Subject: Broth and topping serving station for our noodle line

Hello,

We run automatic noodle kitchens, and ladling is the last job still done by hand. Please design a serving station that keeps broth and toppings hot, stops them burning, and ladles them into bowls as these pass. We expect to order 30 a year. It is a mid-priced professional machine: price counts, but so does staying in service.

The line sends 300 bowls an hour, day and night. Each bowl gets one ladle of 350 ml, from either of two recipes. Allow 1 kg at the end of whatever carries the ladle, ladle included. Broth is made up on site from concentrate and mains water. A cook looks after the batches but should not have to serve.

Bowls arrive from the left and leave to the right, on a belt surface 650 mm above the floor. They are 240 mm across the rim, 85 mm high and 66 mm across the foot.

The place is 2.2 m wide, 2.3 m deep and 2.0 m high, including anything that swings out. It may weigh 500 kg empty, for our goods lift. We provide 400 V three-phase with 25 kW, mains water at 6 bar through G1/2, and a trapped drain. Nothing from the kettles may get back into the mains.

The air is hot, wet and greasy. Whatever dips into food must come off for washing with one hand tool at most. Nothing may drop when the power fails.

Our line has its own guard fence. Its two-channel safety contacts end in a five-pole M12 plug, and the station must not run while the fence is open. We also want emergency stops within reach from each side.

Regards,
Kitchen Engineering

**Design reasoning**

**What 300 bowls an hour asks for**

A bowl every 12 s at 350 ml is 105 L/h. The load cases are 1 kg at the ladle, a lid lifted from closed, and a slewing arm that starts and stops all day.

**Decisions**

1. **Four kettles: two cook, two serve.** Two kettles alone would be chilled by every refill. The rear pair therefore makes the next batch and the front pair serves. All are 475 mm across. A front kettle holds 34 L at 35 mm below its rim, a rear one 42 L up to its overflow.
   - Rear heaters are 8 kW: 42 × 4.19 × 75 K / 8 = 1,650 s, or 27 min without losses. A fill at 6 L/min adds 7 min. Demand empties 84 L in 48 min.
   - Front heaters of 3.5 kW only hold the temperature. The four take 23 kW of the 25.

2. **Induction under a dished floor.** The kettles' wetted parts are 316, which couples poorly to a coil, so a 2 mm jacket of ferritic 430 is brazed under each dish. The 130 mm knuckle lets a ladle and a wiper follow the floor.

3. **One central arm for both serving kettles and the belts.** A gantry would need guideways about a metre long above the steam. A six-axis robot has more axes than the task. A slew axis midway between the front kettles, 255 mm forward of their centres, lies √(500² + 255²) = 561 mm from each kettle and 282 mm from the bowls' line. Slew, dip and pour are enough.

4. **Parallel links for the dip.** A vertical slide would have its guide in the steam. Two links 570 mm long and 68 mm apart keep the ladle's head upright without another motor. From −27° to +20° the tip travels 570 × (0.454 + 0.342) = 454 mm.
   - Cycle: dip and lift 43° at 28°/s, 1.5 s each; slew 62.5° at 90°/s, 0.7 s each way; pour and return 115° at 120°/s, 1.0 s each. That is 6.4 s. A belt step of 282 mm at 150 mm/s adds 1.9 s, so 8.3 s before ramps.

5. **Lids that stir, and a separate scraper.** Each lid carries a motor and paddles. They leave the kettle when the lid opens, so a fourth arm lowers a rotating scraper into the open kettle that the ladle is not using. A lid's worm wheel has 15° of free travel on its key: the drive lets the lid down, and its own weight closes it.

6. **Two belts in line.** The ladle pours 400 mm left or right of the middle, so each belt can hold its own bowl. A 23 mm plate, 0.5 mm below the belts' tops, bridges the joint under the 66 mm foot.

**What each axis needs and has**

- **Slews:** 15 kg, all taken at 0.62 m, is 5.8 kg m². Reaching 90°/s in 0.3 s takes 30 N m; rated 87. A 400 W servo, a 2:1 belt and a hollow 100:1 strain-wave reducer turn 3,000 rpm into 15.
- **Dip:** about 34 N m loaded, an estimate still to be tested; rated 80. At 80 N m the two lower bars, 8 × 36 mm with a 16 mm square hole, see 80,000 / 3,150 = 25 MPa. At the loaded 34 N m that is 11, or 43 if the hole's corners quadruple it; 6061-T6 endures about 97.
- **Lids:** at most 7.5 × 9.81 × 0.40 = 29 N m; rated 49. The scraper head is no heavier: at most 34 N m at 0.46 m.
- **Pour:** under 0.5 N m, with 1 kg less than 50 mm off the axis; rated 3.
- **Stirrers and scraper:** 10 N m rated. The drag of thick food must be tested.

The four lifting hinges each have the same bought worm set, 25:1, behind a 20:1 gearmotor with a spring brake.

**Keeping steam, water and cables apart**

- Controls and drives stand in a gasketed cabinet under the deck, with a filtered fan. The induction generators stand in the ranges.
- The ladle's and scraper's cables rise through the hollow slews. Under each slew they hang in a loop of 70 mm radius. The shorter ladle cable has 303 + 220 + 125 = 648 mm free, so ±120° is 185°/m, against 360°/m for the cable.
- Rear kettles fill through an air gap of 42 mm above the overflow's spill level. The water meter adds a double check valve.
- Each kettle drains through a valve that its spring shuts, into closed waste headers.

**Making thirty a year**

- Bodies, column and cabinet: 304 sheet, mostly 1.5 and 2 mm, laser cut, folded and TIG welded. No press tools; bends stay simple.
- Dishes, jackets, lids, collars and ladle cups: spun, so they are round with generous radii.
- Turrets, blocks and ladle head: milled 6061. Pedestals, slew spindles and arm tubes: turned 6061. Parts outside in the steam are mostly anodised.
- Conveyor frames: slotted 6063 profile, sawn and drilled, so sensors and guides can be moved.
- Belt guards: PA12, printed from powder.
- Bought: motors, reducers, worm sets, bearings, seals, coils, generators, valves, meter, touchscreen, controls and belts.

**Order of assembly**

1. Braze the jackets, weld the kettles into their ranges, fit coils, valves and generators.
2. Weld column and hood; hang the screen.
3. Weld the cabinet, fit the electrics, screw the column to it.
4. Build slews and turrets onto the deck, threading the arm cables; lower the deck onto the cabinet.
5. Fit boom, ladle, lid arms and scraper arm.
6. Slide in the ranges and screw them down from inside; close the front ranges' side covers and the rear ranges' backs.
7. Add conveyors, transfer plate and front panel.
8. Lay hoses and wires, with panel, covers, backs and cabinet door taken off again. Clamp the twist loops with both arms pointing forward, the middle of their travel.

For service, front ranges open at their outer sides and rear ones at the back. The cabinet door is behind the front panel.

**Check against the brief**

- 300 bowls/h: met on paper while serving, 8.3 s against 12 s; ramps and dripping to be tested.
- Day and night: missed as continuous running. The front pair gives 2 × 26.5 / 0.35 = 151 bowls. Then the cook carries broth forward by hand, with the fence open and the arms stopped. The spare speed leaves about 9 min per half hour, less the ramps, for this, if the line can hold bowls back. The heaters are off too while the fence is open, so the refill has to be quicker than that. Nobody may carry scalding broth: each rear kettle needs a food-grade pump to its front one. A full rear batch takes at least 34 min and the front pair lasts 30, so smaller batches must be worked out. So must uneven orders: a rear kettle feeds one recipe only, and makes 42 / 0.35 = 120 ladles in those 34 min, at most about 210 an hour. Concentrate still goes in by hand, with the fence open.
- 350 ml: met in size, as the ladle holds 400 ml; the exact portion is to be tested. Starting a slew in 0.3 s would tilt the broth 14 mm up the cup's wall, with 10 mm free, so loaded slews need a slower ramp, set within the 3.7 s to spare.
- Two recipes: one in each front kettle. A change of kettle adds 1.2 s of slewing, and the scraper must first be lifted out, so mixed orders are to be tested.
- 1 kg at the ladle: met by the drive ratings.
- Belt height: met, 630 + 18 + 2 = 650 mm.
- Bowls: met if straight-sided, as drawn. The guides are 186 mm apart 50 mm above the belt, where a rounder bowl could jam: its profile must be asked for, and the guides set to it.
- Space: met. 1,985 mm wide, 1,752 high, and 2,086 deep with the ladle arm pointing forward; the standing parts take 1,842.
- 500 kg: met by estimate, 420 kg dry; to be weighed.
- 25 kW at 400 V: met by a limit in the controller. 23 kW of heaters and 1.2 kW of supplies at full load leave 0.8 kW, 3.5 % of the heaters; the generators' losses and the pumps would take more. The controller therefore holds the four generators' joint draw from the mains to 23 kW, losses included: 23 + 1.2 = 24.2 kW. The pumps must be chosen within the 0.8 kW left, less the supplies' own losses, as 1.2 kW is what they give out: 48 V × 20 A + 24 V × 10 A. What the limit takes, it takes from the rear heaters, so a batch can last longer than its 34 min; by how much is to be measured.
- Water, drain and backflow: met by layout; the two waste outlets must be led to the drain on site, and local approval obtained.
- Washing: partly missed. The ladle has a thumb screw; stirrers and scraper need one hex key. The sealed stem that carries the ladle also dips into the broth, but stays on and is washed in place. It too must come off with one hex key, so the pour servo needs a plug-in coupling to it; the dip load has to be worked out again.
- Power failure: met. Lifting and pouring axes have brakes. Through 500:1, 34 N m ask 0.07 N m of a brake; the order must call for more. The slews have none and may coast, but cannot drop.
- Fence and stops: fence met, reach of the stops not shown. M12 socket; five stop buttons at the screen, infeed, outfeed and both rear ranges. Those of the infeed and outfeed stand beside the rear rails, 671 mm above the floor. Under the belt, on the rinse tap's plate, the infeed's would be at 332, and ISO 13850 asks for at least 600. All five may lie inside the fence: its line must be asked for, and any side that it cuts off needs a stop outside.
- Hot and not burnt: missed at the rear, to be tested at the front. Stirrers and scraper reach only the front kettles; the cook stirs the rear ones. The pumps must also circulate each rear batch while it heats, which is to be tested too.
- Heat, steam and grease: seals to be tested. The generators' air comes in through bare slots in the ranges' floors, which need washable grease filters.
- Staying in service: open. 7,200 bowls a day are 2.6 million dips a year; the lives of worm sets, reducers, bushes and twisted cables must be worked out.
- Price: not costed; quotes are needed before release.

**Trade-offs I accept**

- The ladle fills fully only until 7.5 L are left; part ladles would miss the 350 ml, so the controller must stop serving there until the kettle is refilled, or the rest is drained.
- The dip drive could peak at 120 N m and the other three hinge drives at 98, which would overload the keyways of their shafts. The controller limits all four to 80 N m.
- The 48 min turnover suits concentrate, not long-simmered stock.
- The scraper, lids and ladle share space, so the controller must keep them apart.
- The arms are too strong to be touched. The station depends on the fence.

The model that follows has neither the pumps, the stem's coupling nor the floor slots' grease filters yet; all three hold up its release.

design.py (build123d, millimetres) builds the pieces and their assembly, and ends with product, the parts list, where each made piece names the folder of its shop programs. Its other words: bodies: what moves as one, the first standing still; joins: how the copies of a body hold; joints: a tree, each at 0 in the pose drawn; loops: pins that close a linkage; couples: gears, screws, belts and cables; cables: drawn only; order: each copy with the way it comes from, and how far; show: about six seconds of the product at work; bends: pressed aside as the other moves; yearly: how many are made in a year; spec: the ratings, loads, sizes and flows of such a product; drives: what moves each axis; tools: tool points with their payload. Part 1 of 5:

FILE: design.py
"""Broth and topping serving station: four induction kettles, a ladle arm, two stirring lids, a scraper arm and two bowl belts."""

from collections import defaultdict, namedtuple
from functools import cache
from itertools import groupby
from math import acos, asin, atan2, cos, degrees, hypot, pi, radians, sin, sqrt, tan

from build123d import *


X, Y, Z = Vector(1, 0, 0), Vector(0, 1, 0), Vector(0, 0, 1)
STANDING, HANGING = (Align.CENTER, Align.CENTER, Align.MIN), (Align.CENTER, Align.CENTER, Align.MAX)
SIDES = (-1, 1)

# ---- Fits, threads and stock
PRESS, BUSH_PRESS, SLIP, WELD_PLAY = 0.06, 0.08, 0.04, 0.2
BELT_SHIFT = 1.5  # a motor slides so far each way in its slots, to tension its belt
JOURNAL_FIT, SEAT_FIT = 0.006, 0.012  # interference of a rolling bearing on its shaft (k5) and in its housing (M7)
PITCH = {3: 0.5, 4: 0.7, 5: 0.8, 6: 1.0, 8: 1.25, 10: 1.0, 12: 1.75, 14: 1.5, 16: 1.5, 20: 1.5, 22: 1.5, 32: 1.5}
CORE = {3: 2.5, 4: 3.3, 5: 4.2, 6: 5.0, 8: 6.8}
CLEAR = {3: 3.4, 4: 4.5, 5: 5.5, 6: 6.6, 8: 9.0}
COUNTERBORE = {4: 8, 5: 10, 6: 11}
CLINCH = {4: (5.4, 7.9, 2), 5: (6.4, 8.7, 2), 6: (8.7, 11, 4)}  # hole, body, height
SKIN, PLATE = 1.5, 2

# ---- Ranges, about the kettle's axis
Range = namedtuple("Range", "name x y width front back rear top step leg_x leg_ys ties feed fans waste_z")  # ties, feed and fans with x outward
FRONT = Range("Front", 500, 0, 650, -345, 265, 335, 600, 505, 278, (-310, 195), ((-245, -200), (-245, 120)), (-170, 40), ((170, 400),), 57)
REAR = Range("Rear", 355, 760, 710, -320, 250, 325, 690, 605, 310, (-270, 175), ((-255, 90), (-255, 200)), (-170, -180), ((-160, 480), (160, 480)), 45)
FLOOR_Z, UPSTAND, LIP = 135, 25, 30
LEG_D, FOOT_H = 50, 25
KETTLE_D, KETTLE_WALL = 475, 2
KETTLE_FLOOR, KNUCKLE_R, DISH_H = 365, 130, 140  # the dished floor lies where ladle and scraper reach
KNUCKLE_X = KETTLE_D / 2 - KETTLE_WALL - KNUCKLE_R
JACKET, JACKET_HOLE, JACKET_TOP = (KETTLE_WALL + 0.1, KETTLE_WALL + 2.1), 70, 55  # outside the wetted face; its top in degrees up the knuckle
DRAIN_D, DRAIN_Z, VALVE_L, VALVE_SOCKET, ACTUATOR, LEVEL_PORT = 38, 300, 90, 15, (70, 100, 70), (0, -40, -18)
WASTE_R, WASTE_END, WASTE_HOSE_D, STUB_L = 76, 116, 46, 30
HEADER, HEADER_XS, HEADER_Y, HEADER_HANGERS, WASTE_OUTLET = 60, (-30, 273), 218, (20, 190), (50, 40)
GUTTER, GUTTER_L, GUTTER_X, OVERFLOW_D, OVERFLOW_Z, OVERFLOW_X, OVERFLOW_HOSE_D = (40, 80), 520, 264, 28, 646, 255, 34
NIPPLE_Z, NIPPLE_HOLE, HOSE_X = 679, 12.2, -298  # the fill falls freely, 42 above the level at which the overflow spills
FEED_GROMMET, HOSE_GROMMET, LEAD_GROMMET = (40, 32), (20, 14), (8, 4.5)  # hole and bore
WASTE_GROMMET, OVERFLOW_GROMMET = (46, DRAIN_D), (42, OVERFLOW_HOSE_D)
EARTH_HOLE, COLUMN_EARTH_X, LUG_T, LUG_L = (-170, -60), 260, 0.8, 20
COIL_H, COIL_GAP, COIL_HOLE, COIL_TOP = 14, 4.5, 90, 48
COIL_PCD, COIL_STUD_L, COIL_LEADS, PROBE_X = 130, 25, [(70, -55), (70, 55)], 85
INVERTER, INVERTER_AT, INVERTER_FLANGE = (230, 260, 80), (160, 20), 15
INVERTER_FEET = [(x * 100, y * 137) for x in SIDES for y in SIDES]
BACK_SCREW_X, INTAKE_AT, INTAKE_SLOTS, VENT_PITCH = 200, (104, -225), 18, 16
HATCH_YS, HATCH_ZS, COVER_TAB, COVER_SCREWS = (-285, 170), (150, 560), (18, 30), [(316, -230), (316, 120)]
HOOK, HOOK_ANGLE = (16, 30), 20
STOP_CASE, SWITCH_CASE, BREAKER_CASE, CASE_FOOT, CASE_GLAND = (65, 65, 50), (100, 110, 65), (125, 160, 95), 6, (32, 20)
REAR_STOP_Z, SWITCH_AT, BREAKER_AT = 648, (170, 600), (10, 550)
SWITCH_WAYS, BREAKER_WAYS = [(-25, 32), (25, 32)], [(20, 32), (-20, 60)]  # the glands under each case: across, and from the wall
INTERLOCK_M, INTERLOCK_THREAD, INTERLOCK_HEX, INTERLOCK_AT = 16, 9, (19, 3), (-184, 260)  # the socket for the line's guard
TAP_HOLE_D, FRONT_TAP_HOLE, REAR_TAP_HOLE = 28, (-290, -134), (305, 95)
FLUE_X, FLUE, FLUE_PORT, PORT_AT = 270, (18, 506), (36, 44), (293, 288)
COLLAR_D, COLLAR_H = 516, 20
RACK_R, RACK_WIRE, RACK_ZS, RACK_RETURN, RACK_POST_L = 290, 5, (25, 70), 50, 76
RACK_FROM, RACK_SWEEP = 108, 84
RACK_POSTS = [114 + 12.5 * k for k in range(7)]

# ---- Column, hood and screen
COLUMN_Y, COLUMN_DEPTH, COLUMN_W, FLARE_W = 335, 105, 280, 1020
COLUMN_TOP = 1750
FLARE_TOP, FLARE_FOOT, FLARE_R, FLARE_EDGE_R = 925, 715, 80, 40
COLUMN_LEG_X = 440
HOOD_T, HOOD_R, HOOD_W, HOOD_Z, HOOD_KNEE_Y = 5, 7, 276, 1588, -245
HOOD_Y, HOOD_BROW_Z, HOOD_RETURN = -337, 1513, 50
HOOD_FLANGE, HOOD_BOLTS = 130, [(x * 110, HOOD_Z + z) for x in SIDES for z in (80, 110)]
BACKING_H, BACKING_T = 60, 8
DUCT, DUCT_GAP, DUCT_L = (25, 15), 5, 545
CASE, CASE_Y, CASE_TOP = (300, 190, 55), -342, 1470
WINDOW = (184, 138)
VESA = [(x * 50, y * 50) for x in SIDES for y in SIDES]  # VESA 100
CASE_SCREWS, SCREEN_LEAD = [(y * 60, 41) for y in SIDES], 25
SCREEN_BUTTONS, BUTTON_HOLE = [(y * 20, 29) for y in SIDES], 22.5  # stop and reset, on the case's left side

# ---- Centre frame and electrics
DECK_W, DECK_Z, DECK_T, DRIP_EDGE = 350, 620, 12, 8
POST, POST_WALL, POST_CAP = 40, 3, 8
POST_X, POST_YS, DOOR_SCREW_ZS = 150, (-322, COLUMN_Y - SKIN - POST / 2), (180, 370, 560)
CABINET_X, CABINET_YS, CABINET_ZS = POST_X + POST / 2, (POST_YS[0] - POST / 2, POST_YS[1] + POST / 2), (FLOOR_Z, DECK_Z - DECK_T)
DOORWAY, GASKET_T, GASKET_GAP = (256, 440), 3, 2.1
COLUMN_SCREWS = [(x * 110, z) for x in SIDES for z in (300, 570)]
STRAP_T, STRAP_W, STRAP_X, TIE_HOLE, TIE_WASHER = 5, 30, 150, 10, (6.4, 17, 3)  # the holes let neighbours stand 2 out of line
TIE_PLATE_X, TIE_BAR_W, RIVET_NUT = REAR.x + REAR.ties[0][0], 75, (7, 12)
BRACE_T, BRACE_FOOT, BRACE_Z = 3, 24, 180
FAN, FAN_SCREWS = (120, 25), [(x * 52.5, y * 52.5) for x in SIDES for y in SIDES]  # 120 mm fan
FILTER, FILTER_ZS = (130, 6), (235, 465)  # intake and outlet
DEVICE_X, DEVICE_DEPTH, DEVICE_FEET = 90, 90, [(-32, 0), (32, 0)]
DEVICES = {
    "Mains terminals": (60, 50, [(-DEVICE_X, 215)]),
    "Contactor": (55, 95, [(-DEVICE_X, 140)]),
    "Drive supply": (105, 125, [(-DEVICE_X, 56)]),
    "Control supply": (60, 125, [(-DEVICE_X, -30)]),
    "Safety relay": (23, 110, [(-DEVICE_X, -85)]),
    "Motion controller": (70, 80, [(-DEVICE_X, -145)]),
    "Servo drive": (40, 130, [(DEVICE_X, y) for y in (-195, -145, -25, 25)]),  # in pairs, behind each slew's cable loop
    "Motor driver": (70, 110, [(DEVICE_X, 85), (DEVICE_X, 195)]),
    "Earth bar": (30, 45, [(DEVICE_X, 140)]),
}
ENTRY, ENTRY_YS, ENTRY_PITCH = (36, 112), {"Front": -170, "Middle": 0, "Rear": 130}, 18
MAINS_D, GLAND_HOLE, GLAND_AT = 20, 32.5, (70, 270)
BOARD, BOARD_T, BOARD_AT, STANDOFF_H = (100, 76), 1.6, (-85, -226), 10
BOARD_PLUGS = [(-22, 30), (0, -30)]  # supply and bus; valves and meter
BOARD_HOLES = [(x * (BOARD[0] / 2 - 5), y * (BOARD[1] / 2 - 5)) for x in SIDES for y in SIDES]

# ---- Slew units, from the reducer's mounting face
Slew = namedtuple("Slew", "name pedestal y top servo_angle angle leads")  # leads: the cables to the motors in turret and head
LADLE = Slew("ladle", "Ladle pedestal", -255, 690, 30, 180, (7, 6))
SCRAPER = Slew("scraper", "Scraper pedestal", -80, 630, 180, -43, (7, 5))
PEDESTAL_D, PEDESTAL_BORE, PEDESTAL_L = 120, 90, 196
FLANGE_D, FLANGE_T, FLANGE_PCD = 170, 12, 150
SLEW_SEAL = (80, 100, 10)
SPINDLE_BORE, SPINDLE_SEAT, SPINDLE_FLOOR, SPINDLE_TOP = 68, 6, 10, 221  # it houses the turret's motor with its straight M12 plug, and the head's cable passes under the plug
REDUCER_D, REDUCER_T, REDUCER_PCD, OUTPUT_D, OUTPUT_PCD, INPUT_D, HOLLOW_D = 110, 30, 102, 74, 54, 38, 29
GUIDE_TUBE_D, GUIDE_TUBE_BORE, GUIDE_TUBE_END = 26, 22, -70
LOOP_R, LOOP_YS = 70, (-6, 6)  # an arm's two cables hang side by side in a loop under its slew
LOOP_Z, LOOP_SHELF_Z, LOOP_GLAND_Z = 150, 230, 375  # above the floor: the loop's lowest point, its guides and its gland's seat
LOOP_BRACKET_W, LOOP_BUSH = 50, (25, 22, 10)  # the bush's hole, bore and length
SERVO, SERVO_L, SERVO_PILOT, SERVO_PCD, SERVO_SHAFT = 60, 110, 50, 70, 14
SLEW_PLATE_T, SLEW_CENTRES, SLEW_PULLEY_Z = 8, 124, -62
SLEW_GUARD_EARS, GUARD_WALL, EAR_T = [(SLEW_CENTRES / 2, side * 47) for side in SIDES], 2, 4
Pulley = namedtuple("Pulley", "teeth pitch bore")
SERVO_PULLEY, WAVE_PULLEY, SMALL_PULLEY = Pulley(20, 5, SERVO_SHAFT), Pulley(40, 5, INPUT_D), Pulley(24, 3, 10)
PULLEY_W, BELT_W, FLAT, FLAT_L, SOCKET_L = 18, 15, 0.5, 10, 7
PULLEY_SCREW_L = {3: 5, 5: 6}  # by the belt's pitch: the set screw ends under the teeth's roots

# ---- Turrets, from the worm's axis on the foot
FOOT_D, FOOT_T, FOOT_PILOT, PILOT_H = 104, 16, 72, 3
FOOT_SCREWS = [(44 * cos(radians(a)), 44 * sin(radians(a))) for a in (70, 110, 250, 290)]
TURRET_SCREWS = [(x * 36, y * 24) for x in SIDES for y in SIDES]
TURRET_W, TURRET_BACK, NOSE_R, HINGE_Z = 67, 45, 48, 66
MODULE, WHEEL_TEETH, WORM_D, WHEEL_D = 2.5, 25, 27.5, 69
HINGE_X = (WORM_D + MODULE * WHEEL_TEETH) / 2
LID_LIFT = 15  # degrees by which a lid can stay behind its drive, or be lifted off it by hand
LIFT_PLAY = (0.05, 0.2)  # a lid's wheel runs free on its shaft: in the bore (E7), and between the bearings
WORM_L, WORM_NECK, WORM_END, WORM_SOCKET, WORM_BEARING, WORM_BEARING_ZS = 36, 20.6, -10, 22, (17, 35, 10), (3, 96)
WORM_SHIM = (25, 34.8, 0.5)  # DIN 988, chosen in thickness to take up the end play
WHEEL_W, WHEEL_HUB, WHEEL_ROOM, WORM_RELIEF = 20, (33, 24), 70, 28
HINGE_BEARING, HINGE_SEAL, KEY, SQUARE = (25, 52, 15), (25, 35, 5), (22, 8, 7), 16
COVER_D, COVER_T, COVER_PCD = 90, 7, 79
COVER_RELIEF = 2  # the spigot's chamfer clears the tips of the worm's thread
GEARHEAD_D, GEARHEAD_PILOT, GEARHEAD_PCD, GEARHEAD_SHAFT, GEARMOTOR_L = 50, 35, 44, 10, 145
CABLE_X, CABLE_BORE, CHANNEL_W, CHANNEL_Z = -29, 10.5, 16, 112
SHOULDER_R, CAP_T, CAP_SCREWS = 22, 3, [(5, -22), (5, 22)]
GREASE_PLUGS, EYE_PLUGS = [(0, -z) for z in (18, 31)], [(x, -127) for x in (6, -34)]  # on the side face: the screws that close the grease holes, and the shoulder's holes for lifting eyes
CABLE_LOOP = (178, 40, 72)  # height, reach and landing on the arm of the slack over a hinge

# ---- Boom and ladle
BOOM_L, BOOM_GAP, BOOM_ANGLE, BOOM_RANGE = 570, 68, 2, (-27, 20)
BAR_T, BAR_H, FORK_W, BLOCK_L, BLOCK_SCREWS = 8, 36, TURRET_W + 2, 35, (9, 26)
BOOM_BLOCKS, TUBE_D, TUBE_SPIGOT = (60, 285), 32, 30  # the tubes end in the outer blocks, and leave the pour servo's cable room to bend
TUBE_BORE, EDGE_BUSH = 26, (22, 10, 4)  # the bush's bore, its length in the tube, and its collar
PIN_D, PIN_L, PIN_THREAD, BUSH_D = 10, 10, 13, 12
HEAD_X, HEAD_Z, HEAD_CAP_T, HEAD_CAP_BEVEL = (-22, 52), (-28, 98), 14, 3
VISOR_END, VISOR_WS, VISOR_SCREWS = -135, (59, 26), [(12, y * 24) for y in SIDES]
BELT_ROOM_X, BELT_ROOM_W, BELT_ROOM_TOP, POUR_MOTOR_Z, POUR_PULLEY_X = 22, 45, 94, 71, 31
POUR_MOTOR_D, POUR_MOTOR_L, POUR_PILOT, POUR_PCD = 40, 140, 26, 34
POUR_ROOM, POUR_PLATE, POUR_PLATE_SCREWS = 44, (42, 60, 4), [(0, -34), (0, -49)]  # the plate's screws lie between the belt's strands
HEAD_CAP_SCREWS = [(y * 26.5, z) for y in SIDES for z in (5, 85)]
STEM_SCREWS = [(x, y * 27) for x in (-10, 40) for y in SIDES]
SLEEVE_D, SLEEVE_L, SLEEVE_SEAT, SLEEVE_HOLE = 52, 145, (48, 10), 16  # it covers the pour servo and its straight M12 plug
STEM, STEM_FLANGE_T, STEM_END = (80, 40), 4, -138
POUR_CENTRES = 189  # 450-3M belt
POUR_Z = POUR_MOTOR_Z - POUR_CENTRES
STEM_BOSS_D, STEM_BOSS_X, POUR_BUSH_D, POUR_BUSH_BORE, POUR_SEAL = 30, (-24, 28), 14, 10.2, (12, 19, 5)
POUR_FLANGE_T, POUR_END_PLAY, POUR_SHANK_X, NECK_SCREW_X, NECK_SCREW_HOLE = 1.5, 1, -42, -35, 4.1
NECK_D, NECK_X, NECK_NOSE, TOMMY_X = 20, (-52, -28), 8, -47
TOMMY_D, TOMMY_L, TOMMY_ANGLE = 5, 180, -25
CUP_D, CUP_H, CUP_R, CUP_T, CUP_RIM = 110, 58, 34, 1.5, 12

# ---- Lid and scraper arms
LID_TURRET, LID_ANGLE, LID_OPEN = (75, 140), 49, 90
LID_AZIMUTH = degrees(atan2(-LID_TURRET[1], FRONT.x - LID_TURRET[0]))
LID_REACH = round(hypot(FRONT.x - LID_TURRET[0], LID_TURRET[1]) - HINGE_X)
SCRAPER_REACH, SCRAPER_ANGLE, SCRAPER_HIGHEST, SCRAPER_SPIN = round(hypot(FRONT.x, SCRAPER.y) - HINGE_X), 43, 80, 114
CHEEK_R, ARM_BLOCK, ARM_FLANGE, ARM_PCD, ARM_PILOT, ARM_BORE = 25, 140, (48, 12), 38, 26, 20
BOX, BOX_WALL, BOX_R, BOX_REAR_T = (130, 100, 50), 3, 6, 5
VENT_X = 15
STIR_SOCKET_X = -44
BOX_SCREWS = [(x * 40, y * 15) for x in SIDES for y in SIDES]
PAD_D, PAD_T, PAD_BORE = 80, 8, 18  # the sizes of boss, lid and tools count from the pad's underside
BOSS_PILOT, BOSS_FLANGE, BOSS_PCD, BOSS_L = 36, (64, 6), 52, 34
STIR_BEARING, STIR_BEARING_ZS, STIR_SEAL, STIR_SQUARE = (15, 28, 7), (-27, -6), (18, 28, 5), 10
SOCKET_D, SOCKET_END, SHANK, SHANK_SCREW_Z, SHANK_SCREW_HOLE = 22, -62, (12, 22), -52, 5.1
LID_D, LID_T, LID_CROWN_D, LID_BRIM_D, LID_H, LID_SKIRT = 510, 1.2, 240, 456, 42, 12
STIRRER_D, STIRRER_END, PADDLE_ZS, STIRRER_SPINS = 14, -267, (-117, -212), (170, 50)
PADDLE_HUB, PADDLE_R, PADDLE_SWEEP, PADDLE_PITCH, PADDLE_T, PADDLE_TANG = (26, 30), 90, 70, 28, 4, 8
HUB_D, HUB_APEX, ROD_D, ROD_SEAT, ROD_L, ROD_ANGLE = 32, -69, 10, 8, 276, 45
BLADE_W, BLADE_T, BLADE_GAP, BLADE_TOP, SHORT_BLADE = 18, 4, 5, 63, 137  # the top is in degrees up the dish's knuckle; the short blade ends at this radius
LONG_BLADE, WIPER_GRIP, WIPER_PRESS = 15, 6, 0.5  # the other blade runs on over the floor to the drain

# ---- Conveyors, from the drums' height on the belts' centre line
Conveyor = namedtuple("Conveyor", "name idle drive legs guide brackets sensor tabs block_l screws watch stop")  # watch, stop: the sensors and the stop button on the rear rail
INFEED = Conveyor("Infeed", -958, -2, (-780, -213), (-848, 8), ((-440, 1), (-74, -1)), -256, (-392, -350), 58, (40,), (-396,), -860)
OUTFEED = Conveyor("Outfeed", 42, 835, (213, 635), (22, 594), ((140, 1), (520, 1)), 329, (187, 239), 86, (40, 76), (396, 725), 685)
CONVEYOR_Y, DRUM_Z, DRUM_D, BAND_W, BAND_T = -537, 630, 36, 184, 2
RAIL, RAIL_Y, SLOT_Z, STAND, TIE_ZS, STAND_END = (20, 40), 105, 10, 30, (255, 560), 45
RAIL_IN, RAIL_OUT = RAIL_Y - RAIL[0] / 2, RAIL_Y + RAIL[0] / 2
BED_T, BED_DEPTH, TAKE_UP, RAIL_CAP_T = 2.5, 35, 6, 3
CROWN, CROWN_L = 0.3, 45  # the drums taper toward their ends, so that the bands track
TRANSFER_W, TRANSFER_EAR, TRANSFER_Z, TRANSFER_SCREW_X = 23, 28, 17.5, 13.5  # the dead plate lies 0.5 under the bands' tops
END_NOSE, END_BODY, END_TONGUE = 19, 22, 7
DRUM_BEARING, DRUM_RELIEF, JACK_AT = (10, 26, 8), 18, (9.5, 15)
BAND_MOTOR_D, BAND_MOTOR_L, BAND_CENTRES = 52, 200, 54
BAND_PLATE_T, BAND_PILOT, BAND_PCD, BAND_PULLEY_Z, GUARD_EARS = 4, 22, 40, 9, [(-34, -38), (34, -38)]
GUIDE_D, GUIDE_Y, GUIDE_Z, GUIDE_POST, GUIDE_POST_L, GUIDE_OUT, GUIDE_OFFSET, GUIDE_EAR_X = 6, 96, 70, 10, 116, 23, 13, 22
TAB_T, SENSOR = 3, (45, 18, 15)
PANEL_X, PANEL_Z, PANEL_GAP, PANEL_SCREW_Z = (-815, 645), (4, 588), 9, 575
PANEL_BOSS_D, PANEL_BRACKET, PANEL_BRACKET_Z = 16, (22, 30), 100
END_STOP_OUT, END_STOP_Z, END_STOP_SCREWS = 41, -27, (-16, 16)  # the stop button behind each conveyor's rear rail
STOP_X, STOP_T, STOP_YS, STOP_ZS = -900, 3, (-610, -452), (249, 417)
RINSE_YS = (-612, -440)
BOWL_D, BOWL_H, BOWL_FOOT_D, BOWL_PITCH, BOWL_X = 240, 85, 66, 282, -684

# ---- Water inlet, on the right flank of the rear row
FLANK_X = REAR.x + REAR.width / 2
GUARD_Y, GUARD_W, GUARD_DEPTH, GUARD_Z, GUARD_HOLE, GUARD_PITCH, GUARD_NOTCH = 778, 122, 119, (400, 565), 18, 24, (12, 8)
METER, METER_Y, METER_Z, METER_SCREW_ZS = (56, 82, 121), 821, 435, (30, 105)
PIPE_D, PIPE_R, PIPE_SEAT = 12, 24, 12
OUTLET, INLET = (FLANK_X + GUARD_W + 20, 797), (FLANK_X + GUARD_W + 42, 825)
DELIVERY_Y, DELIVERY_Z, SUPPLY_Y, SUPPLY_Z, SUPPLY_END = 660, 362, 965, 380, 965
STRAINER_D, STRAINER_L, STRAINER_Z = 40, 112, 330
MANIFOLD, MANIFOLD_SCREWS, MANIFOLD_TAILS = (60, 120, 76), (-45, 45), (35, -35, 0)  # a valve for each rear kettle, and the rinse line
ADAPTER_L = 20
METER_LEAD = (METER_Y + 25, 388)
MANIFOLD_Z, PLUG_AT = 345, (-900, 1300, 45)


# ---------------------------------------------------------------- Sketches and features
def on(x=0, y=0, z=0, up=Z, along=None):
    """A place whose z axis points along up."""
    return Plane((x, y, z), x_dir=along or (Y if abs(up.X) > 0.9 else X), z_dir=up).location


def journal_d(bearing):
    return bearing[0] + JOURNAL_FIT


def seat_d(bearing):
    return bearing[1] - SEAT_FIT


def circle_of(count, pcd, start=0):
    return [(pcd / 2 * cos(radians(start + 360 * k / count)), pcd / 2 * sin(radians(start + 360 * k / count))) for k in range(count)]


def outline(*corners, plane=Plane.XY, corner=fillet):
    """A closed sketch through (x, y), or (x, y, size) where the corner is rounded or chamfered."""
    with BuildSketch() as sketch:
        Polygon(*[c[:2] for c in corners], align=None)
        for x, y, size in (c for c in corners if len(c) == 3):
            corner(sketch.vertices().sort_by_distance((x, y, 0))[0], size)
    return plane * sketch.sketch


def turned(*corners):
    """The half section of a round piece through (radius, z), or (radius, z, chamfer)."""
    return outline(*corners, plane=Plane.XZ, corner=chamfer)


def folded(path, t, radius=None, plane=Plane.XY):
    """The section of a sheet that lies to the left of the path; a third number in a point is that bend's own inside radius."""
    points = [Vector(*p[:2]) for p in path]
    ways = [(b - a).normalized() for a, b in zip(points, points[1:])]
    near, far = [], []
    for given, point, before, after in zip(path, points, ways[:1] + ways, ways + ways[-1:]):
        across = point + Z.cross(before + after) * (t / (1 + before.dot(after)))
        turn, r = before.cross(after).Z, given[2] if len(given) == 3 else radius or t
        radii = ((), ()) if abs(turn) < 1e-6 else ((r + t,), (r,)) if turn > 0 else ((r,), (r + t,))
        near.append((point.X, point.Y, *radii[0]))
        far.append((across.X, across.Y, *radii[1]))
    return outline(*near, *far[::-1], plane=plane)


def tangents(r0, r1, centres):
    """The sketch round two circles, the second at x = centres."""
    a = acos((r0 - r1) / centres)
    with BuildSketch() as sketch:
        with BuildLine():
            first = ThreePointArc((r0 * cos(a), r0 * sin(a)), (-r0, 0), (r0 * cos(a), -r0 * sin(a)))
            second = ThreePointArc((centres + r1 * cos(a), -r1 * sin(a)), (centres + r1, 0), (centres + r1 * cos(a), r1 * sin(a)))
            Line(first @ 1, second @ 0)
            Line(second @ 1, first @ 0)
        make_face()
    return sketch.sketch


def rod(d, length, place=Location(), mode=Mode.ADD):
    with Locations(place):
        Cylinder(d / 2, length, align=STANDING, mode=mode)


def dish_band(near, far, inner, top):
    """A strip that follows a kettle's floor, from near to far outside its wetted face: from a radius out to so many degrees up the knuckle."""
    start = degrees(asin(max(inner - KNUCKLE_X, 0) / KNUCKLE_R))
    with BuildSketch() as band:
        with BuildLine():
            arcs = [CenterArc((KNUCKLE_X, KNUCKLE_R), KNUCKLE_R + out, start - 90, top - start) for out in (near, far)]
            Line(arcs[0] @ 1, arcs[1] @ 1)
            Polyline(arcs[0] @ 0, *[(inner, -out) for out in (near, far) if inner < KNUCKLE_X], arcs[1] @ 0)
        make_face()
    return Plane.XZ * band.sketch


def block(xs, ys, zs, mode=Mode.ADD):
    with Locations((sum(xs) / 2, sum(ys) / 2, sum(zs) / 2)):
        Box(abs(xs[1] - xs[0]), abs(ys[1] - ys[0]), abs(zs[1] - zs[0]), mode=mode)


def drill(face, spots, d, depth, lead_in=0):
    """Holes that go in at a face, against its z axis."""
    with Locations(*[face * Pos(*spot) for spot in spots]):
        Cylinder(d / 2, depth, align=HANGING, mode=Mode.SUBTRACT)
        if lead_in:
            Cone(d / 2, d / 2 + lead_in, lead_in, align=HANGING, mode=Mode.SUBTRACT)


def slots(face, spots, width, depth, angle=0):
    """Slots in which a motor slides to tension its belt."""
    with BuildSketch(Plane(face)) as sketch:
        with Locations(*spots):
            SlotCenterToCenter(2 * BELT_SHIFT, width, rotation=angle)
    extrude(sketch.sketch, -depth, mode=Mode.SUBTRACT)


def tap(face, spots, m, depth):
    """Blind threads, with their core holes three pitches deeper."""
    drill(face, spots, m, depth)
    drill(face, spots, CORE[m], depth + 3 * PITCH[m])


def counterbore(face, spots, m, depth):
    drill(face, spots, CLEAR[m], depth)
    drill(face, spots, COUNTERBORE[m], m + 0.5)


def countersink(face, spots, m, depth):
    """For ISO 10642 heads."""
    drill(face, spots, CLEAR[m], depth, lead_in=(2.24 * m - CLEAR[m]) / 2)


CENTRE = [(0, 0)]


# ---------------------------------------------------------------- Ranges
def outward(side, *spots):
    """Spots on the right range, or their mirror images on the left one."""
    return [(side * x, y) for x, y in spots]


def case_screws(case):
    return [(x * (case[0] / 2 - 8), y * (case[1] / 2 - 8)) for x in SIDES for y in SIDES]


def inverter_screws():
    return [(INVERTER_AT[0] + x, INVERTER_AT[1] + y) for x, y in INVERTER_FEET]


def brace_nut():
    return OUTFEED.legs[0] + STAND / 2 + BRACE_FOOT - FRONT.x, BRACE_Z


def back_screws(r):
    return [(side * BACK_SCREW_X, z) for z in (FLOOR_Z + 18, r.step - 18) for side in SIDES]


def legs_of(r):
    return [(side * r.leg_x, y) for side in SIDES for y in r.leg_ys]


def rack_posts():
    return [((RACK_R + RACK_WIRE) * cos(radians(a)), (RACK_R + RACK_WIRE) * sin(radians(a))) for a in RACK_POSTS]


def side_outline(r, low=FLOOR_Z):
    return outline((r.front, low), (r.back, low), (r.back, r.step, 2), (r.rear, r.step, 2), (r.rear, r.top + UPSTAND, 2), (r.front, r.top + UPSTAND, 2), plane=Plane.YZ)


@cache
def make_range_side(r):
    with BuildPart() as side:
        extrude(side_outline(r), SKIN, dir=X)
    return side.part


@cache
def make_inlet_side():
    """Pipe adapter and strainer pass through its keyhole, and seal on the manifold's own face."""
    face = on(SKIN, DELIVERY_Y - REAR.y, 0, X)
    with BuildPart() as side:
        add(make_range_side(REAR))
        with BuildSketch(Plane(face)):
            with Locations((0, STRAINER_Z)):
                Circle(STRAINER_D / 2 + 1)
            SlotCenterPoint((0, (STRAINER_Z + DELIVERY_Z) / 2), (0, DELIVERY_Z), 24)
        extrude(amount=-SKIN, mode=Mode.SUBTRACT)
        drill(face, [(y, MANIFOLD_Z) for y in MANIFOLD_SCREWS], CLEAR[5], SKIN)
        drill(on(SKIN, -REAR.y, 0, X), [METER_LEAD], LEAD_GROMMET[0], SKIN)
    return side.part


SWITCHGEAR = {"Main switch": (SWITCH_CASE, SWITCH_WAYS, on(0, *SWITCH_AT, -X, -Y)), "Breaker": (BREAKER_CASE, BREAKER_WAYS, on(0, *BREAKER_AT, -X, -Y))}
INTERLOCK_FACE = on(0, *INTERLOCK_AT, -X)


@cache
def make_switch_side():
    with BuildPart() as side:
        add(make_range_side(REAR))
        for case, _, face in SWITCHGEAR.values():
            drill(face, case_screws(case), CLINCH[4][0], SKIN)
        drill(INTERLOCK_FACE, CENTRE, INTERLOCK_M + 0.2, SKIN)
    return side.part


@cache
def make_hatch_side():  # coil, probe, valve and generator come out through its window
    with BuildPart() as side:
        add(make_range_side(FRONT))
        extrude(outline(*[(y, z, 10) for y, zs in zip(HATCH_YS, (HATCH_ZS, HATCH_ZS[::-1])) for z in zs], plane=Plane.YZ), SKIN, dir=X, mode=Mode.SUBTRACT)
        for _, y in COVER_SCREWS:  # room for the bends of the cover's tabs
            block((0, SKIN), (y - COVER_TAB[1] / 2 - 2, y + COVER_TAB[1] / 2 + 2), (FLOOR_Z, FLOOR_Z + 2), Mode.SUBTRACT)
    return side.part


@cache
def make_side_cover(side):
    """The whole flank of a front range; two screws under the floor draw it up on its hooks."""
    reach, width = COVER_TAB
    with BuildPart() as cover:
        extrude(side_outline(FRONT, FLOOR_Z + SKIN), SKIN, dir=X)
        for _, y in COVER_SCREWS:
            extrude(folded([(0, FLOOR_Z + LIP), (0, FLOOR_Z), (-reach, FLOOR_Z)], SKIN, plane=Plane.XZ.offset(-y)), width / 2, both=True)
        drill(on(-FRONT.width / 2, 0, FLOOR_Z), COVER_SCREWS, CLEAR[5], SKIN)
        if side < 0:
            mirror(about=Plane.YZ, mode=Mode.REPLACE)
    return cover.part


@cache
def make_cover_hook():  # wedges behind the window's upper edge
    length, width = HOOK
    with BuildPart() as hook:
        extrude(folded([(0, -length), (0, 0), (-length * sin(radians(HOOK_ANGLE)), length * cos(radians(HOOK_ANGLE)))], SKIN, plane=Plane.XZ), width / 2, both=True)
    return hook.part


@cache
def make_worktop(r, hand=0):
    """Hand is the side on which a rear worktop has its slot, over the gutter, and its port."""
    with BuildPart() as top:
        extrude(folded([(r.rear - SKIN, r.top + UPSTAND), (r.rear - SKIN, r.top), (r.front, r.top), (r.front, r.top - LIP)], SKIN, plane=Plane.YZ),
                r.width / 2 - SKIN, both=True)
        face = on(z=r.top)
        drill(face, CENTRE, KETTLE_D + WELD_PLAY, SKIN)
        drill(face, [(hand * REAR_TAP_HOLE[0], REAR_TAP_HOLE[1]) if hand else FRONT_TAP_HOLE], TAP_HOLE_D, SKIN)
        if hand > 0:
            drill(face, rack_posts(), RACK_WIRE + WELD_PLAY, SKIN)
        if hand:
            with BuildSketch(Plane.XY.offset(r.top)):
                with Locations((hand * FLUE_X, 0)):
                    RectangleRounded(*FLUE, 2)
                with Locations(*outward(hand, PORT_AT)):
                    RectangleRounded(*FLUE_PORT, 2)
            extrude(amount=-SKIN, mode=Mode.SUBTRACT)
    return top.part


@cache
def make_hull(r, side):
    """Front, floor and the lip that takes the service back."""
    floor = on(z=FLOOR_Z + SKIN)
    with BuildPart() as hull:
        extrude(folded([(r.front, r.top - LIP), (r.front, FLOOR_Z), (r.back - SKIN, FLOOR_Z), (r.back - SKIN, FLOOR_Z + LIP)], SKIN, plane=Plane.YZ),
                r.width / 2 - SKIN, both=True)
        drill(floor, legs_of(r), LEG_D + WELD_PLAY, SKIN)
        drill(floor, CENTRE, WASTE_GROMMET[0], SKIN)
        drill(floor, outward(side, r.feed), FEED_GROMMET[0], SKIN)
        drill(floor, outward(side, *inverter_screws()), CLINCH[5][0], SKIN)
        drill(floor, outward(side, *r.ties), TIE_HOLE, SKIN)
        drill(floor, outward(side, EARTH_HOLE), CLINCH[6][0], SKIN)
        drill(on(y=r.back - SKIN * 2, up=-Y), back_screws(r)[:2], CLINCH[5][0], SKIN)
        if r is FRONT:
            drill(floor, outward(side, *COVER_SCREWS), CLINCH[5][0], SKIN)
            drill(on(y=r.front, up=-Y), outward(side, brace_nut()), CLINCH[6][0], SKIN)
        else:
            drill(floor, outward(side, (HOSE_X, 0)), HOSE_GROMMET[0], SKIN)
            drill(floor, outward(side, (OVERFLOW_X, HEADER_Y)), OVERFLOW_GROMMET[0], SKIN)
            drill(floor, [(side * x, HEADER_Y) for x in HEADER_HANGERS], CLEAR[6], SKIN)
        with BuildSketch(Plane.XY.offset(FLOOR_Z)):  # cool air comes in just ahead of the generator's fan
            with Locations(*outward(side, INTAKE_AT)), GridLocations(VENT_PITCH, 0, INTAKE_SLOTS, 1):
                SlotOverall(120, 10, rotation=90)
            if r is REAR and side > 0:  # hatch for the fill manifold and its hoses
                with Locations((r.width / 2, DELIVERY_Y - r.y)):
                    RectangleRounded(2 * MANIFOLD[0] + 10, MANIFOLD[1] + 8, 3)
        extrude(amount=SKIN, mode=Mode.SUBTRACT)
    return hull.part


REAR_STOP = on(0, REAR.rear, REAR_STOP_Z, Y)


@cache
def make_bulkhead(r):
    with BuildPart() as bulkhead:
        extrude(folded([(r.back - SKIN, r.step - LIP), (r.back - SKIN, r.step), (r.rear, r.step), (r.rear, r.top - SKIN)], SKIN, plane=Plane.YZ),
                r.width / 2 - SKIN, both=True)
        drill(on(y=r.back - SKIN * 2, up=-Y), back_screws(r)[2:], CLINCH[5][0], SKIN)
        if r is REAR:
            drill(REAR_STOP, case_screws(STOP_CASE), CLINCH[4][0], SKIN)
            drill(REAR_STOP, CENTRE, LEAD_GROMMET[0], SKIN)
    return bulkhead.part


@cache
def make_service_back(r):
    low, high = FLOOR_Z + 3, r.step - 3
    with BuildPart() as back:
        with BuildSketch(Plane.XZ):
            with Locations((0, (low + high) / 2)):
                RectangleRounded(r.width - 5, high - low, 3)
            with Locations(*r.fans):  # they draw the warm air off the kettle, at the end away from the intake
                with GridLocations(10, 0, 10, 1):
                    SlotOverall(100, 7, rotation=90, mode=Mode.SUBTRACT)
                with Locations(*FAN_SCREWS):
                    Circle(CLEAR[4] / 2, mode=Mode.SUBTRACT)
            with Locations(*back_screws(r)):
                Circle(CLEAR[5] / 2, mode=Mode.SUBTRACT)
        extrude(amount=SKIN)
    return back.part


@cache
def make_tube(d, wall, length):
    with BuildPart() as tube:
        with BuildSketch():
            Circle(d / 2)
            Circle(d / 2 - wall, mode=Mode.SUBTRACT)
        extrude(amount=length)
    return tube.part


def make_leg(top):
    return make_tube(LEG_D, SKIN, top - FOOT_H)


def make_drain_pipe():
    return make_tube(DRAIN_D, SKIN, KETTLE_FLOOR - DRAIN_Z)


def make_stub(d, length=STUB_L):
    return make_tube(d, SKIN, length)


def wall_h(r):
    return r.top + UPSTAND - KETTLE_FLOOR - DISH_H


def wall_holes(r):
    """Side, height and diameter. Only the rear kettles, which cook the stock, have a fill and an overflow."""
    return [(-1, NIPPLE_Z - KETTLE_FLOOR - DISH_H, NIPPLE_HOLE), (1, OVERFLOW_Z - KETTLE_FLOOR - DISH_H, OVERFLOW_D + WELD_PLAY)] if r is REAR else []


@cache
def make_kettle_wall(r):
    with BuildPart() as wall:
        add(make_tube(KETTLE_D, KETTLE_WALL, wall_h(r)))
        for side, z, d in wall_holes(r):
            drill(on(side * KETTLE_D / 2, 0, z, side * X), CENTRE, d, 2 * KETTLE_WALL)
    return wall.part


@cache
def make_kettle_base():
    with BuildPart() as base:
        revolve(folded([((DRAIN_D + WELD_PLAY) / 2, -KETTLE_WALL), (KETTLE_D / 2, -KETTLE_WALL, KNUCKLE_R), (KETTLE_D / 2, DISH_H)], KETTLE_WALL, plane=Plane.XZ), Axis.Z)
    return base.part


@cache
def make_kettle_jacket():  # ferritic, for the induction coil; brazed on the dry side of the dish
    with BuildPart() as jacket:
        revolve(dish_band(*JACKET, JACKET_HOLE / 2, JACKET_TOP), Axis.Z)
    return jacket.part


@cache
def make_tube_cap(w, h):
    with BuildPart() as cap:
        with BuildSketch():
            RectangleRounded(w, h, 2 * PLATE)
        extrude(amount=PLATE)
    return cap.part


GUTTER_Z, HANGER_L = REAR.top - SKIN - GUTTER[1] / 2, FLOOR_Z - REAR.waste_z - HEADER // 2


def gutter_slot():
    with BuildSketch(Plane.XY.offset(GUTTER[1] / 2 - PLATE)) as slot:
        with Locations((FLUE_X - GUTTER_X, 0)):
            RectangleRounded(*FLUE, 6)
    return slot.sketch


@cache
def make_gutter():  # takes a boil-over from the worktop's slot, and the kettle's overflow
    with BuildPart() as gutter:
        with Locations(on(y=-GUTTER_L / 2, up=Y)):
            add(make_box_tube(*GUTTER, PLATE, GUTTER_L))
        extrude(gutter_slot(), PLATE, dir=Z, mode=Mode.SUBTRACT)
        drill(on(-GUTTER[0] / 2, 0, OVERFLOW_Z - GUTTER_Z, -X), CENTRE, OVERFLOW_D + WELD_PLAY, PLATE)
        drill(on(z=-GUTTER[1] / 2, up=-Z), CENTRE, OVERFLOW_D + WELD_PLAY, PLATE)
    return gutter.part


def header_stubs(side):
    """Piece, diameter and place on the header: from the rear and the front kettle, from the gutter, and out to the kitchen's trapped drain."""
    apart = side * (FRONT.x - REAR.x)
    return [*[("Waste stub", DRAIN_D, on(x, -HEADER / 2, 0, -Y)) for x in (0, apart)], ("Overflow stub", OVERFLOW_D, on(side * OVERFLOW_X, 0, HEADER / 2)),
            ("Waste outlet", WASTE_OUTLET[0], on(apart / 2, HEADER / 2, 0, Y))]


@cache
def make_waste_header(side):
    with BuildPart() as header:
        with Locations(on(side * HEADER_XS[0], up=side * X)):
            add(make_box_tube(HEADER, HEADER, PLATE, HEADER_XS[1] - HEADER_XS[0]))
        for _, d, face in header_stubs(side):
            drill(face, CENTRE, d + WELD_PLAY, PLATE)
    return header.part


def waste_bend(r):
    return (0, 0, DRAIN_Z - VALVE_L), (0, 0, r.waste_z), (0, WASTE_END, r.waste_z)


def make_waste_bend(r):
    return make_pipe(waste_bend(r), DRAIN_D, PLATE, WASTE_R)


@cache
def make_kettle_collar():
    with BuildPart() as collar:
        revolve(folded([(COLLAR_D / 2, 0), (COLLAR_D / 2, COLLAR_H), (KETTLE_D / 2 + WELD_PLAY / 2, COLLAR_H)], SKIN, 6, Plane.XZ), Axis.Z)
    return collar.part


@cache
def make_rack_rail():
    """An arc round the kettle from the x axis, with its first end turned inward."""
    with BuildPart() as rail:
        with BuildLine() as path:
            tail = Line((RACK_R - RACK_RETURN, -2 * RACK_WIRE), (RACK_R - 2 * RACK_WIRE, -2 * RACK_WIRE))
            JernArc(tail @ 1, tail % 1, 2 * RACK_WIRE, 90)
            CenterArc((0, 0), RACK_R, 0, RACK_SWEEP)
        with BuildSketch(Plane(tail @ 0, z_dir=tail % 0)):
            Circle(RACK_WIRE / 2)
        sweep(path=path.line)
    return rail.part


@cache
def make_rod(d, length):
    with BuildPart() as bar:
        rod(d, length)
    return bar.part


# ---------------------------------------------------------------- Column, hood and screen
def flare(side):
    return [(side * FLARE_W / 2, FLOOR_Z), (side * FLARE_W / 2, FLARE_FOOT, FLARE_EDGE_R), (side * COLUMN_W / 2, FLARE_TOP, FLARE_R), (side * COLUMN_W / 2, COLUMN_TOP)]


@cache
def make_column_plate(front):
    with BuildPart() as plate:
        extrude(outline(*flare(1), *flare(-1)[::-1], plane=Plane.XZ), PLATE, dir=Y)
        if front:
            drill(on(up=-Y), HOOD_BOLTS, CLEAR[6], PLATE)
            drill(on(up=-Y), COLUMN_SCREWS, CLINCH[6][0], PLATE)
            drill(on(up=-Y), [(0, HOOD_Z - HOOD_T - DUCT[1] / 2)], CABLE_BORE, PLATE)
    return plate.part


@cache
def make_hood_backing():  # leads the hood's bolts into the column's flanks
    middle = sum(z for _, z in HOOD_BOLTS) / len(HOOD_BOLTS)
    with BuildPart() as backing:
        block((PLATE - COLUMN_W / 2, COLUMN_W / 2 - PLATE), (0, BACKING_T), (middle - BACKING_H / 2, middle + BACKING_H / 2))
        drill(on(up=-Y), HOOD_BOLTS, 6, BACKING_T)
    return backing.part


@cache
def make_column_flank():
    foot, edge, neck, top = flare(1)
    with BuildPart() as flank:
        extrude(folded([foot, (*edge[:2], FLARE_EDGE_R - PLATE), neck, top], PLATE, plane=Plane.XZ), COLUMN_DEPTH / 2 - PLATE, both=True)
    return flank.part


@cache
def make_column_cap():
    with BuildPart() as cap:
        with BuildSketch():
            RectangleRounded(COLUMN_W, COLUMN_DEPTH, 1)
        extrude(amount=PLATE)
    return cap.part


def column_nuts():
    return [(side * TIE_PLATE_X, 0) for side in SIDES] + [(COLUMN_EARTH_X, 0)]


@cache
def make_column_floor():
    with BuildPart() as floor:
        Box(FLARE_W - 2 * PLATE, COLUMN_DEPTH - 2 * PLATE, PLATE, align=STANDING)
        drill(on(z=PLATE), column_nuts(), CLINCH[6][0], PLATE)
        drill(on(z=PLATE), [(side * COLUMN_LEG_X, 0) for side in SIDES], 30, PLATE)
        drill(on(z=PLATE), CENTRE, HOSE_GROMMET[0], PLATE)
    return floor.part


@cache
def make_hood():
    with BuildPart() as hood:
        extrude(folded([(COLUMN_Y - HOOD_T, HOOD_Z + HOOD_FLANGE), (COLUMN_Y - HOOD_T, HOOD_Z), (HOOD_KNEE_Y, HOOD_Z), (HOOD_Y, HOOD_BROW_Z),
                        (HOOD_Y, CASE_TOP), (HOOD_Y + HOOD_RETURN, CASE_TOP)], HOOD_T, HOOD_R, Plane.YZ), HOOD_W / 2, both=True)
        drill(on(y=COLUMN_Y - HOOD_T, up=-Y), HOOD_BOLTS, CLEAR[6], HOOD_T)
    return hood.part


@cache
def make_box_tube(w, h, wall, length):
    with BuildPart() as tube:
        with BuildSketch():
            RectangleRounded(w, h, 2 * wall)
            RectangleRounded(w - 2 * wall, h - 2 * wall, wall, mode=Mode.SUBTRACT)
        extrude(amount=length)
    return tube.part


def channel(width, depth, t, plane):
    return folded([(-width / 2, depth), (-width / 2, 0), (width / 2, 0), (width / 2, depth)], t, plane=plane)

@cache
def make_screen_case():
    """Face down; its four flanges meet in open corners."""
    w, h, depth = CASE
    with BuildPart() as case:
        extrude(channel(w, depth, PLATE, Plane.XZ), h / 2 - 2.5 * PLATE, both=True)
        extrude(channel(h, depth, PLATE, Plane.YZ), w / 2 - 2.5 * PLATE, both=True)
        with BuildSketch():
            RectangleRounded(*WINDOW, 1)
        extrude(amount=PLATE, mode=Mode.SUBTRACT)
        drill(on(w / 2, up=X), CASE_SCREWS, CLEAR[4], w)
        drill(on(PLATE - w / 2, up=X), SCREEN_BUTTONS, BUTTON_HOLE, PLATE)
    return case.part


@cache
def make_screen_back():
    w, h = CASE[0] - 2 * PLATE, CASE[1] - 2 * PLATE - 1
    with BuildPart() as back:
        extrude(channel(w, 24, PLATE, Plane.XZ), h / 2, both=True)
        block((-w / 2, PLATE - w / 2), (-38, 38), (10, 24), Mode.SUBTRACT)  # passes the buttons' contacts
        drill(on(z=PLATE), VESA, CLEAR[4], PLATE)
        drill(on(z=PLATE), [(0, SCREEN_LEAD)], 16, PLATE)
        drill(on(w / 2, up=X), [(y, CASE[2] - z) for y, z in CASE_SCREWS], CLINCH[4][0], w)
    return back.part


# ---------------------------------------------------------------- Centre frame
def posts():
    return [(side * POST_X, y) for y in POST_YS for side in SIDES]


def tray_nuts():
    return [(side * STRAP_X, y) for side in SIDES for _, y in FRONT.ties]


def door_screws():
    return [(side * POST_X, z) for side in SIDES for z in DOOR_SCREW_ZS]


def lid_turret(side):
    return Pos(side * LID_TURRET[0], LID_TURRET[1], DECK_Z + FOOT_T) * Rot(Z=90 - side * (90 - LID_AZIMUTH))


@cache
def make_post():
    with BuildPart() as post:
        add(make_box_tube(POST, POST, POST_WALL, DECK_Z - DECK_T - POST_CAP - FOOT_H))
        drill(on(y=-POST / 2, up=-Y), [(0, z - FOOT_H) for z in DOOR_SCREW_ZS], RIVET_NUT[0], POST_WALL)
    return post.part


@cache
def make_post_cap():
    with BuildPart() as cap:
        with BuildSketch():
            RectangleRounded(POST, POST, 2 * POST_WALL)
            Circle(8 / 2, mode=Mode.SUBTRACT)
        extrude(amount=POST_CAP)
    return cap.part


@cache
def make_tray():
    (front, back), floor, inside = CABINET_YS, on(z=PLATE), CABINET_X - POST
    half = [(inside, front), (inside, front + POST, 2 * POST_WALL), (CABINET_X, front + POST), (CABINET_X, back - POST), (inside, back - POST, 2 * POST_WALL), (inside, back)]
    with BuildPart() as tray:
        extrude(outline(*half, *[(-x, *rest) for x, *rest in half[::-1]]), PLATE, dir=Z)
        drill(floor, tray_nuts(), CLINCH[6][0], PLATE)
        drill(floor, [(x + u, y + v) for _, _, spots in DEVICES.values() for x, y in spots for u, v in DEVICE_FEET], CLEAR[4], PLATE)
        drill(floor, [(BOARD_AT[0] + u, BOARD_AT[1] + v) for u, v in BOARD_HOLES], 4.2, PLATE)
        drill(floor, [GLAND_AT], GLAND_HOLE, PLATE)
        with BuildSketch():
            with Locations(*[(0, y) for y in ENTRY_YS.values()]):
                RectangleRounded(*ENTRY, 2)
        extrude(amount=PLATE, mode=Mode.SUBTRACT)
    return tray.part


@cache
def make_cabinet_side():  # the deck overhangs it, so that what runs down beside a range falls clear
    with BuildPart() as side:
        block((0, SKIN), CABINET_YS, CABINET_ZS)
    return side.part


def cabinet_face(doorway):
    """Seen from the front."""
    with BuildSketch(Plane.XZ) as face:
        with Locations((0, sum(CABINET_ZS) / 2)):
            Rectangle(2 * (CABINET_X + SKIN), CABINET_ZS[1] - CABINET_ZS[0])
            if doorway:
                RectangleRounded(*DOORWAY, 5, mode=Mode.SUBTRACT)
    return face.sketch


CABINET_FRONT = on(y=-SKIN, up=-Y)


@cache
def make_cabinet_back():
    with BuildPart() as back:
        extrude(cabinet_face(doorway=False), SKIN, dir=-Y)
        drill(CABINET_FRONT, COLUMN_SCREWS, TIE_HOLE, SKIN)
    return back.part


@cache
def make_door_frame():
    with BuildPart() as frame:
        extrude(cabinet_face(doorway=True), SKIN, dir=-Y)
        drill(CABINET_FRONT, door_screws(), RIVET_NUT[0] + 0.5, SKIN)
    return frame.part


@cache
def make_door_gasket():  # squeezed by 30 %
    with BuildPart() as gasket:
        extrude(cabinet_face(doorway=True), GASKET_T, dir=-Y)
        drill(on(y=-GASKET_T, up=-Y), door_screws(), CLEAR[5], GASKET_T)
    return gasket.part


@cache
def make_door():  # the fan blows filtered air in low, past supplies and drives, and it leaves through the upper filter
    intake, outlet = [Pos(Z=z) * CABINET_FRONT for z in FILTER_ZS]
    with BuildPart() as door:
        extrude(cabinet_face(doorway=False), SKIN, dir=-Y)
        for face, hole in ((intake, CLEAR[4]), (outlet, CLINCH[4][0])):
            drill(face, CENTRE, FAN[0] - 4, SKIN)
            drill(face, FAN_SCREWS, hole, SKIN)
        drill(CABINET_FRONT, door_screws(), CLEAR[5], SKIN)
    return door.part


@cache
def make_deck():
    with BuildPart() as deck:
        block((-DECK_W / 2, DECK_W / 2), (FRONT.front - DRIP_EDGE, FRONT.rear), (-DECK_T, 0))
        fillet(deck.edges().filter_by(Axis.Z), 3)
        countersink(on(), posts(), 8, DECK_T)
        for slew in (LADLE, SCRAPER):
            drill(on(y=slew.y), CENTRE, PEDESTAL_D + 0.3, DECK_T)
            countersink(on(y=slew.y), circle_of(6, FLANGE_PCD), 8, DECK_T)
        for side in SIDES:
            seat = Pos(Z=-DECK_Z - FOOT_T) * lid_turret(side)
            drill(seat, CENTRE, FOOT_PILOT + 0.3, DECK_T)
            drill(seat, FOOT_SCREWS, 5, DECK_T)
    return deck.part


@cache
def make_strap():  # reaches from under the cabinet to under a front range, which is screwed to it from inside
    length = FRONT.x + FRONT.ties[0][0] - STRAP_X
    with BuildPart() as strap:
        with BuildSketch():
            SlotCenterPoint((length / 2, 0), (length, 0), STRAP_W)
        extrude(amount=-STRAP_T)
        drill(on(), CENTRE, CLEAR[6], STRAP_T)
        drill(on(), [(length, 0)], 6, STRAP_T)
    return strap.part


@cache
def make_tie_plate():
    """Under the column; its arms reach under the rear ranges, which are screwed to them from inside."""
    taps = [(side * TIE_PLATE_X, REAR.y + y - COLUMN_Y - COLUMN_DEPTH / 2) for side in SIDES for _, y in REAR.ties]
    out, inside, end = TIE_PLATE_X + STRAP_W / 2, TIE_PLATE_X - STRAP_W / 2, taps[-1][1] + STRAP_W / 2
    half = [(out, -TIE_BAR_W / 2, 5), (out, end, 5), (inside, end, 5), (inside, TIE_BAR_W / 2, 10)]
    with BuildPart() as plate:
        extrude(outline(*half, *[(-x, y, r) for x, y, r in half[::-1]]), STRAP_T, dir=-Z)
        drill(on(), column_nuts()[:2], CLEAR[6], STRAP_T)
        drill(on(), taps, 6, STRAP_T)
        drill(on(), CENTRE, 2 * HOSE_GROMMET[0], STRAP_T)
    return plate.part


BRACE_LEG_Y = CONVEYOR_Y + RAIL_Y - FRONT.front


@cache
def make_brace():  # ties a conveyor's stand to the face of a front range
    with BuildPart() as brace:
        extrude(folded([(BRACE_FOOT + STRAP_W / 2, 0), (0, 0), (0, BRACE_LEG_Y - STAND / 2)], BRACE_T), STRAP_W / 2, both=True)
        drill(on(up=Y), [(BRACE_FOOT, 0)], CLEAR[6], BRACE_T)
        drill(on(BRACE_T, up=X), [(BRACE_LEG_Y, 0)], CLEAR[5], BRACE_T)
    return brace.part


LOOP_LEGS = [(0, 0), (2 * LOOP_R, 0)]  # on the slew's axis, and under the gland


@cache
def make_loop_bracket():  # from the tray to the cabinet's side: its shelf guides both legs of a cable loop, its top carries the gland
    half, shelf, top = LOOP_BRACKET_W / 2, LOOP_SHELF_Z - PLATE, LOOP_GLAND_Z + PLATE
    path = [(-half, FLOOR_Z + PLATE), (-half, shelf), (CABINET_X, shelf), (CABINET_X, top), (2 * LOOP_R - half, top)]
    with BuildPart() as bracket:
        extrude(folded(path, PLATE, plane=Plane.XZ), half, both=True)
        drill(on(z=LOOP_SHELF_Z), LOOP_LEGS, LOOP_BUSH[0], PLATE)
        drill(on(z=top), LOOP_LEGS[1:], GLAND_HOLE, PLATE)
    return bracket.part


@cache
def make_valve_board():
    with BuildPart() as board:
        with BuildSketch():
            Rectangle(*BOARD)
            with Locations(*BOARD_HOLES):
                Circle(1.6, mode=Mode.SUBTRACT)
        extrude(amount=BOARD_T)
    return board.part


# ---------------------------------------------------------------- Slew unit
@cache
def make_pedestal(slew):
    r, bore, seal, under_deck = PEDESTAL_D / 2, PEDESTAL_BORE / 2, SLEW_SEAL[1] / 2, DECK_Z - DECK_T - slew.top + PEDESTAL_L
    with BuildPart() as pedestal:
        revolve(turned((bore, 0, 1), (r, 0, 1), (r, under_deck - FLANGE_T), (FLANGE_D / 2, under_deck - FLANGE_T, 0.5), (FLANGE_D / 2, under_deck, 0.5),
                       (r, under_deck), (r, PEDESTAL_L, 2), (seal, PEDESTAL_L, 1), (seal, PEDESTAL_L - SLEW_SEAL[2]), (bore, PEDESTAL_L - SLEW_SEAL[2])), Axis.Z)
        drill(on(z=under_deck), circle_of(6, FLANGE_PCD, -slew.servo_angle), 8, FLANGE_T)
        tap(on(up=-Z), circle_of(6, REDUCER_PCD, 30), 4, 14)
    return pedestal.part


@cache
def make_slew_spindle():
    r, flange, lip = SLEW_SEAL[0] / 2, PEDESTAL_L + 1, SPINDLE_SEAT - 2
    with BuildPart() as spindle:
        revolve(turned((HOLLOW_D / 2, SPINDLE_SEAT, 0.5), (OUTPUT_D / 2, SPINDLE_SEAT), (OUTPUT_D / 2, lip, 0.5), (r, lip, 1), (r, flange),
                       (FOOT_D / 2, flange, 0.5), (FOOT_D / 2, SPINDLE_TOP, 0.5), (FOOT_PILOT / 2, SPINDLE_TOP, 0.5), (FOOT_PILOT / 2, SPINDLE_TOP - PILOT_H - 1),
                       (SPINDLE_BORE / 2, SPINDLE_TOP - PILOT_H - 1), (SPINDLE_BORE / 2, SPINDLE_SEAT + SPINDLE_FLOOR), (HOLLOW_D / 2, SPINDLE_SEAT + SPINDLE_FLOOR)), Axis.Z)
        drill(on(z=SPINDLE_SEAT + SPINDLE_FLOOR), circle_of(6, OUTPUT_PCD, 30), CLEAR[5], SPINDLE_FLOOR)
        tap(on(z=SPINDLE_TOP), FOOT_SCREWS, 5, 12)
    return spindle.part


@cache
def make_guide_tube():  # turns with the spindle, and keeps the arm's cables off the fast wave generator
    bore, r, seat, floor = GUIDE_TUBE_BORE / 2, GUIDE_TUBE_D / 2, (HOLLOW_D + BUSH_PRESS) / 2, SPINDLE_SEAT + SPINDLE_FLOOR
    with BuildPart() as tube:
        revolve(turned((bore, GUIDE_TUBE_END, 1), (r, GUIDE_TUBE_END), (r, SPINDLE_SEAT), (seat, SPINDLE_SEAT, 0.5), (seat, floor), (seat + 3, floor), (seat + 3, floor + 2),
                       (bore, floor + 2, 1)), Axis.Z)
    return tube.part


@cache
def make_slew_motor_plate():
    with BuildPart() as plate:
        extrude(tangents(PEDESTAL_D / 2 + 2, 45, SLEW_CENTRES), SLEW_PLATE_T, dir=-Z)
        drill(on(), CENTRE, PEDESTAL_BORE + 0.3, SLEW_PLATE_T)
        drill(on(), circle_of(6, REDUCER_PCD, 30), CLEAR[4], SLEW_PLATE_T)
        slots(on(SLEW_CENTRES), CENTRE, SERVO_PILOT + 0.3, SLEW_PLATE_T)
        slots(on(SLEW_CENTRES), circle_of(4, SERVO_PCD, 45), 5.8, SLEW_PLATE_T)
        drill(on(), SLEW_GUARD_EARS, 4, SLEW_PLATE_T)
    return plate.part


def belt_cover(radii, centres, depth, ears, turn=0):
    """A hood over two pulleys, open toward z = 0, with an ear at each side."""
    with BuildPart() as cover:
        extrude(Rot(Z=turn) * tangents(*[r + GUARD_WALL for r in radii], centres), depth + GUARD_WALL, dir=Z)
        with BuildSketch():
            SlotCenterPoint((Vector(ears[0]) + Vector(ears[1])) / 2, ears[1], 12)
        extrude(amount=EAR_T)
        extrude(Rot(Z=turn) * tangents(*radii, centres), depth, dir=Z, mode=Mode.SUBTRACT)
        fillet(cover.edges().group_by(Axis.Z)[-1], GUARD_WALL)
        drill(on(z=EAR_T), ears, CLEAR[4], EAR_T)
    return cover.part
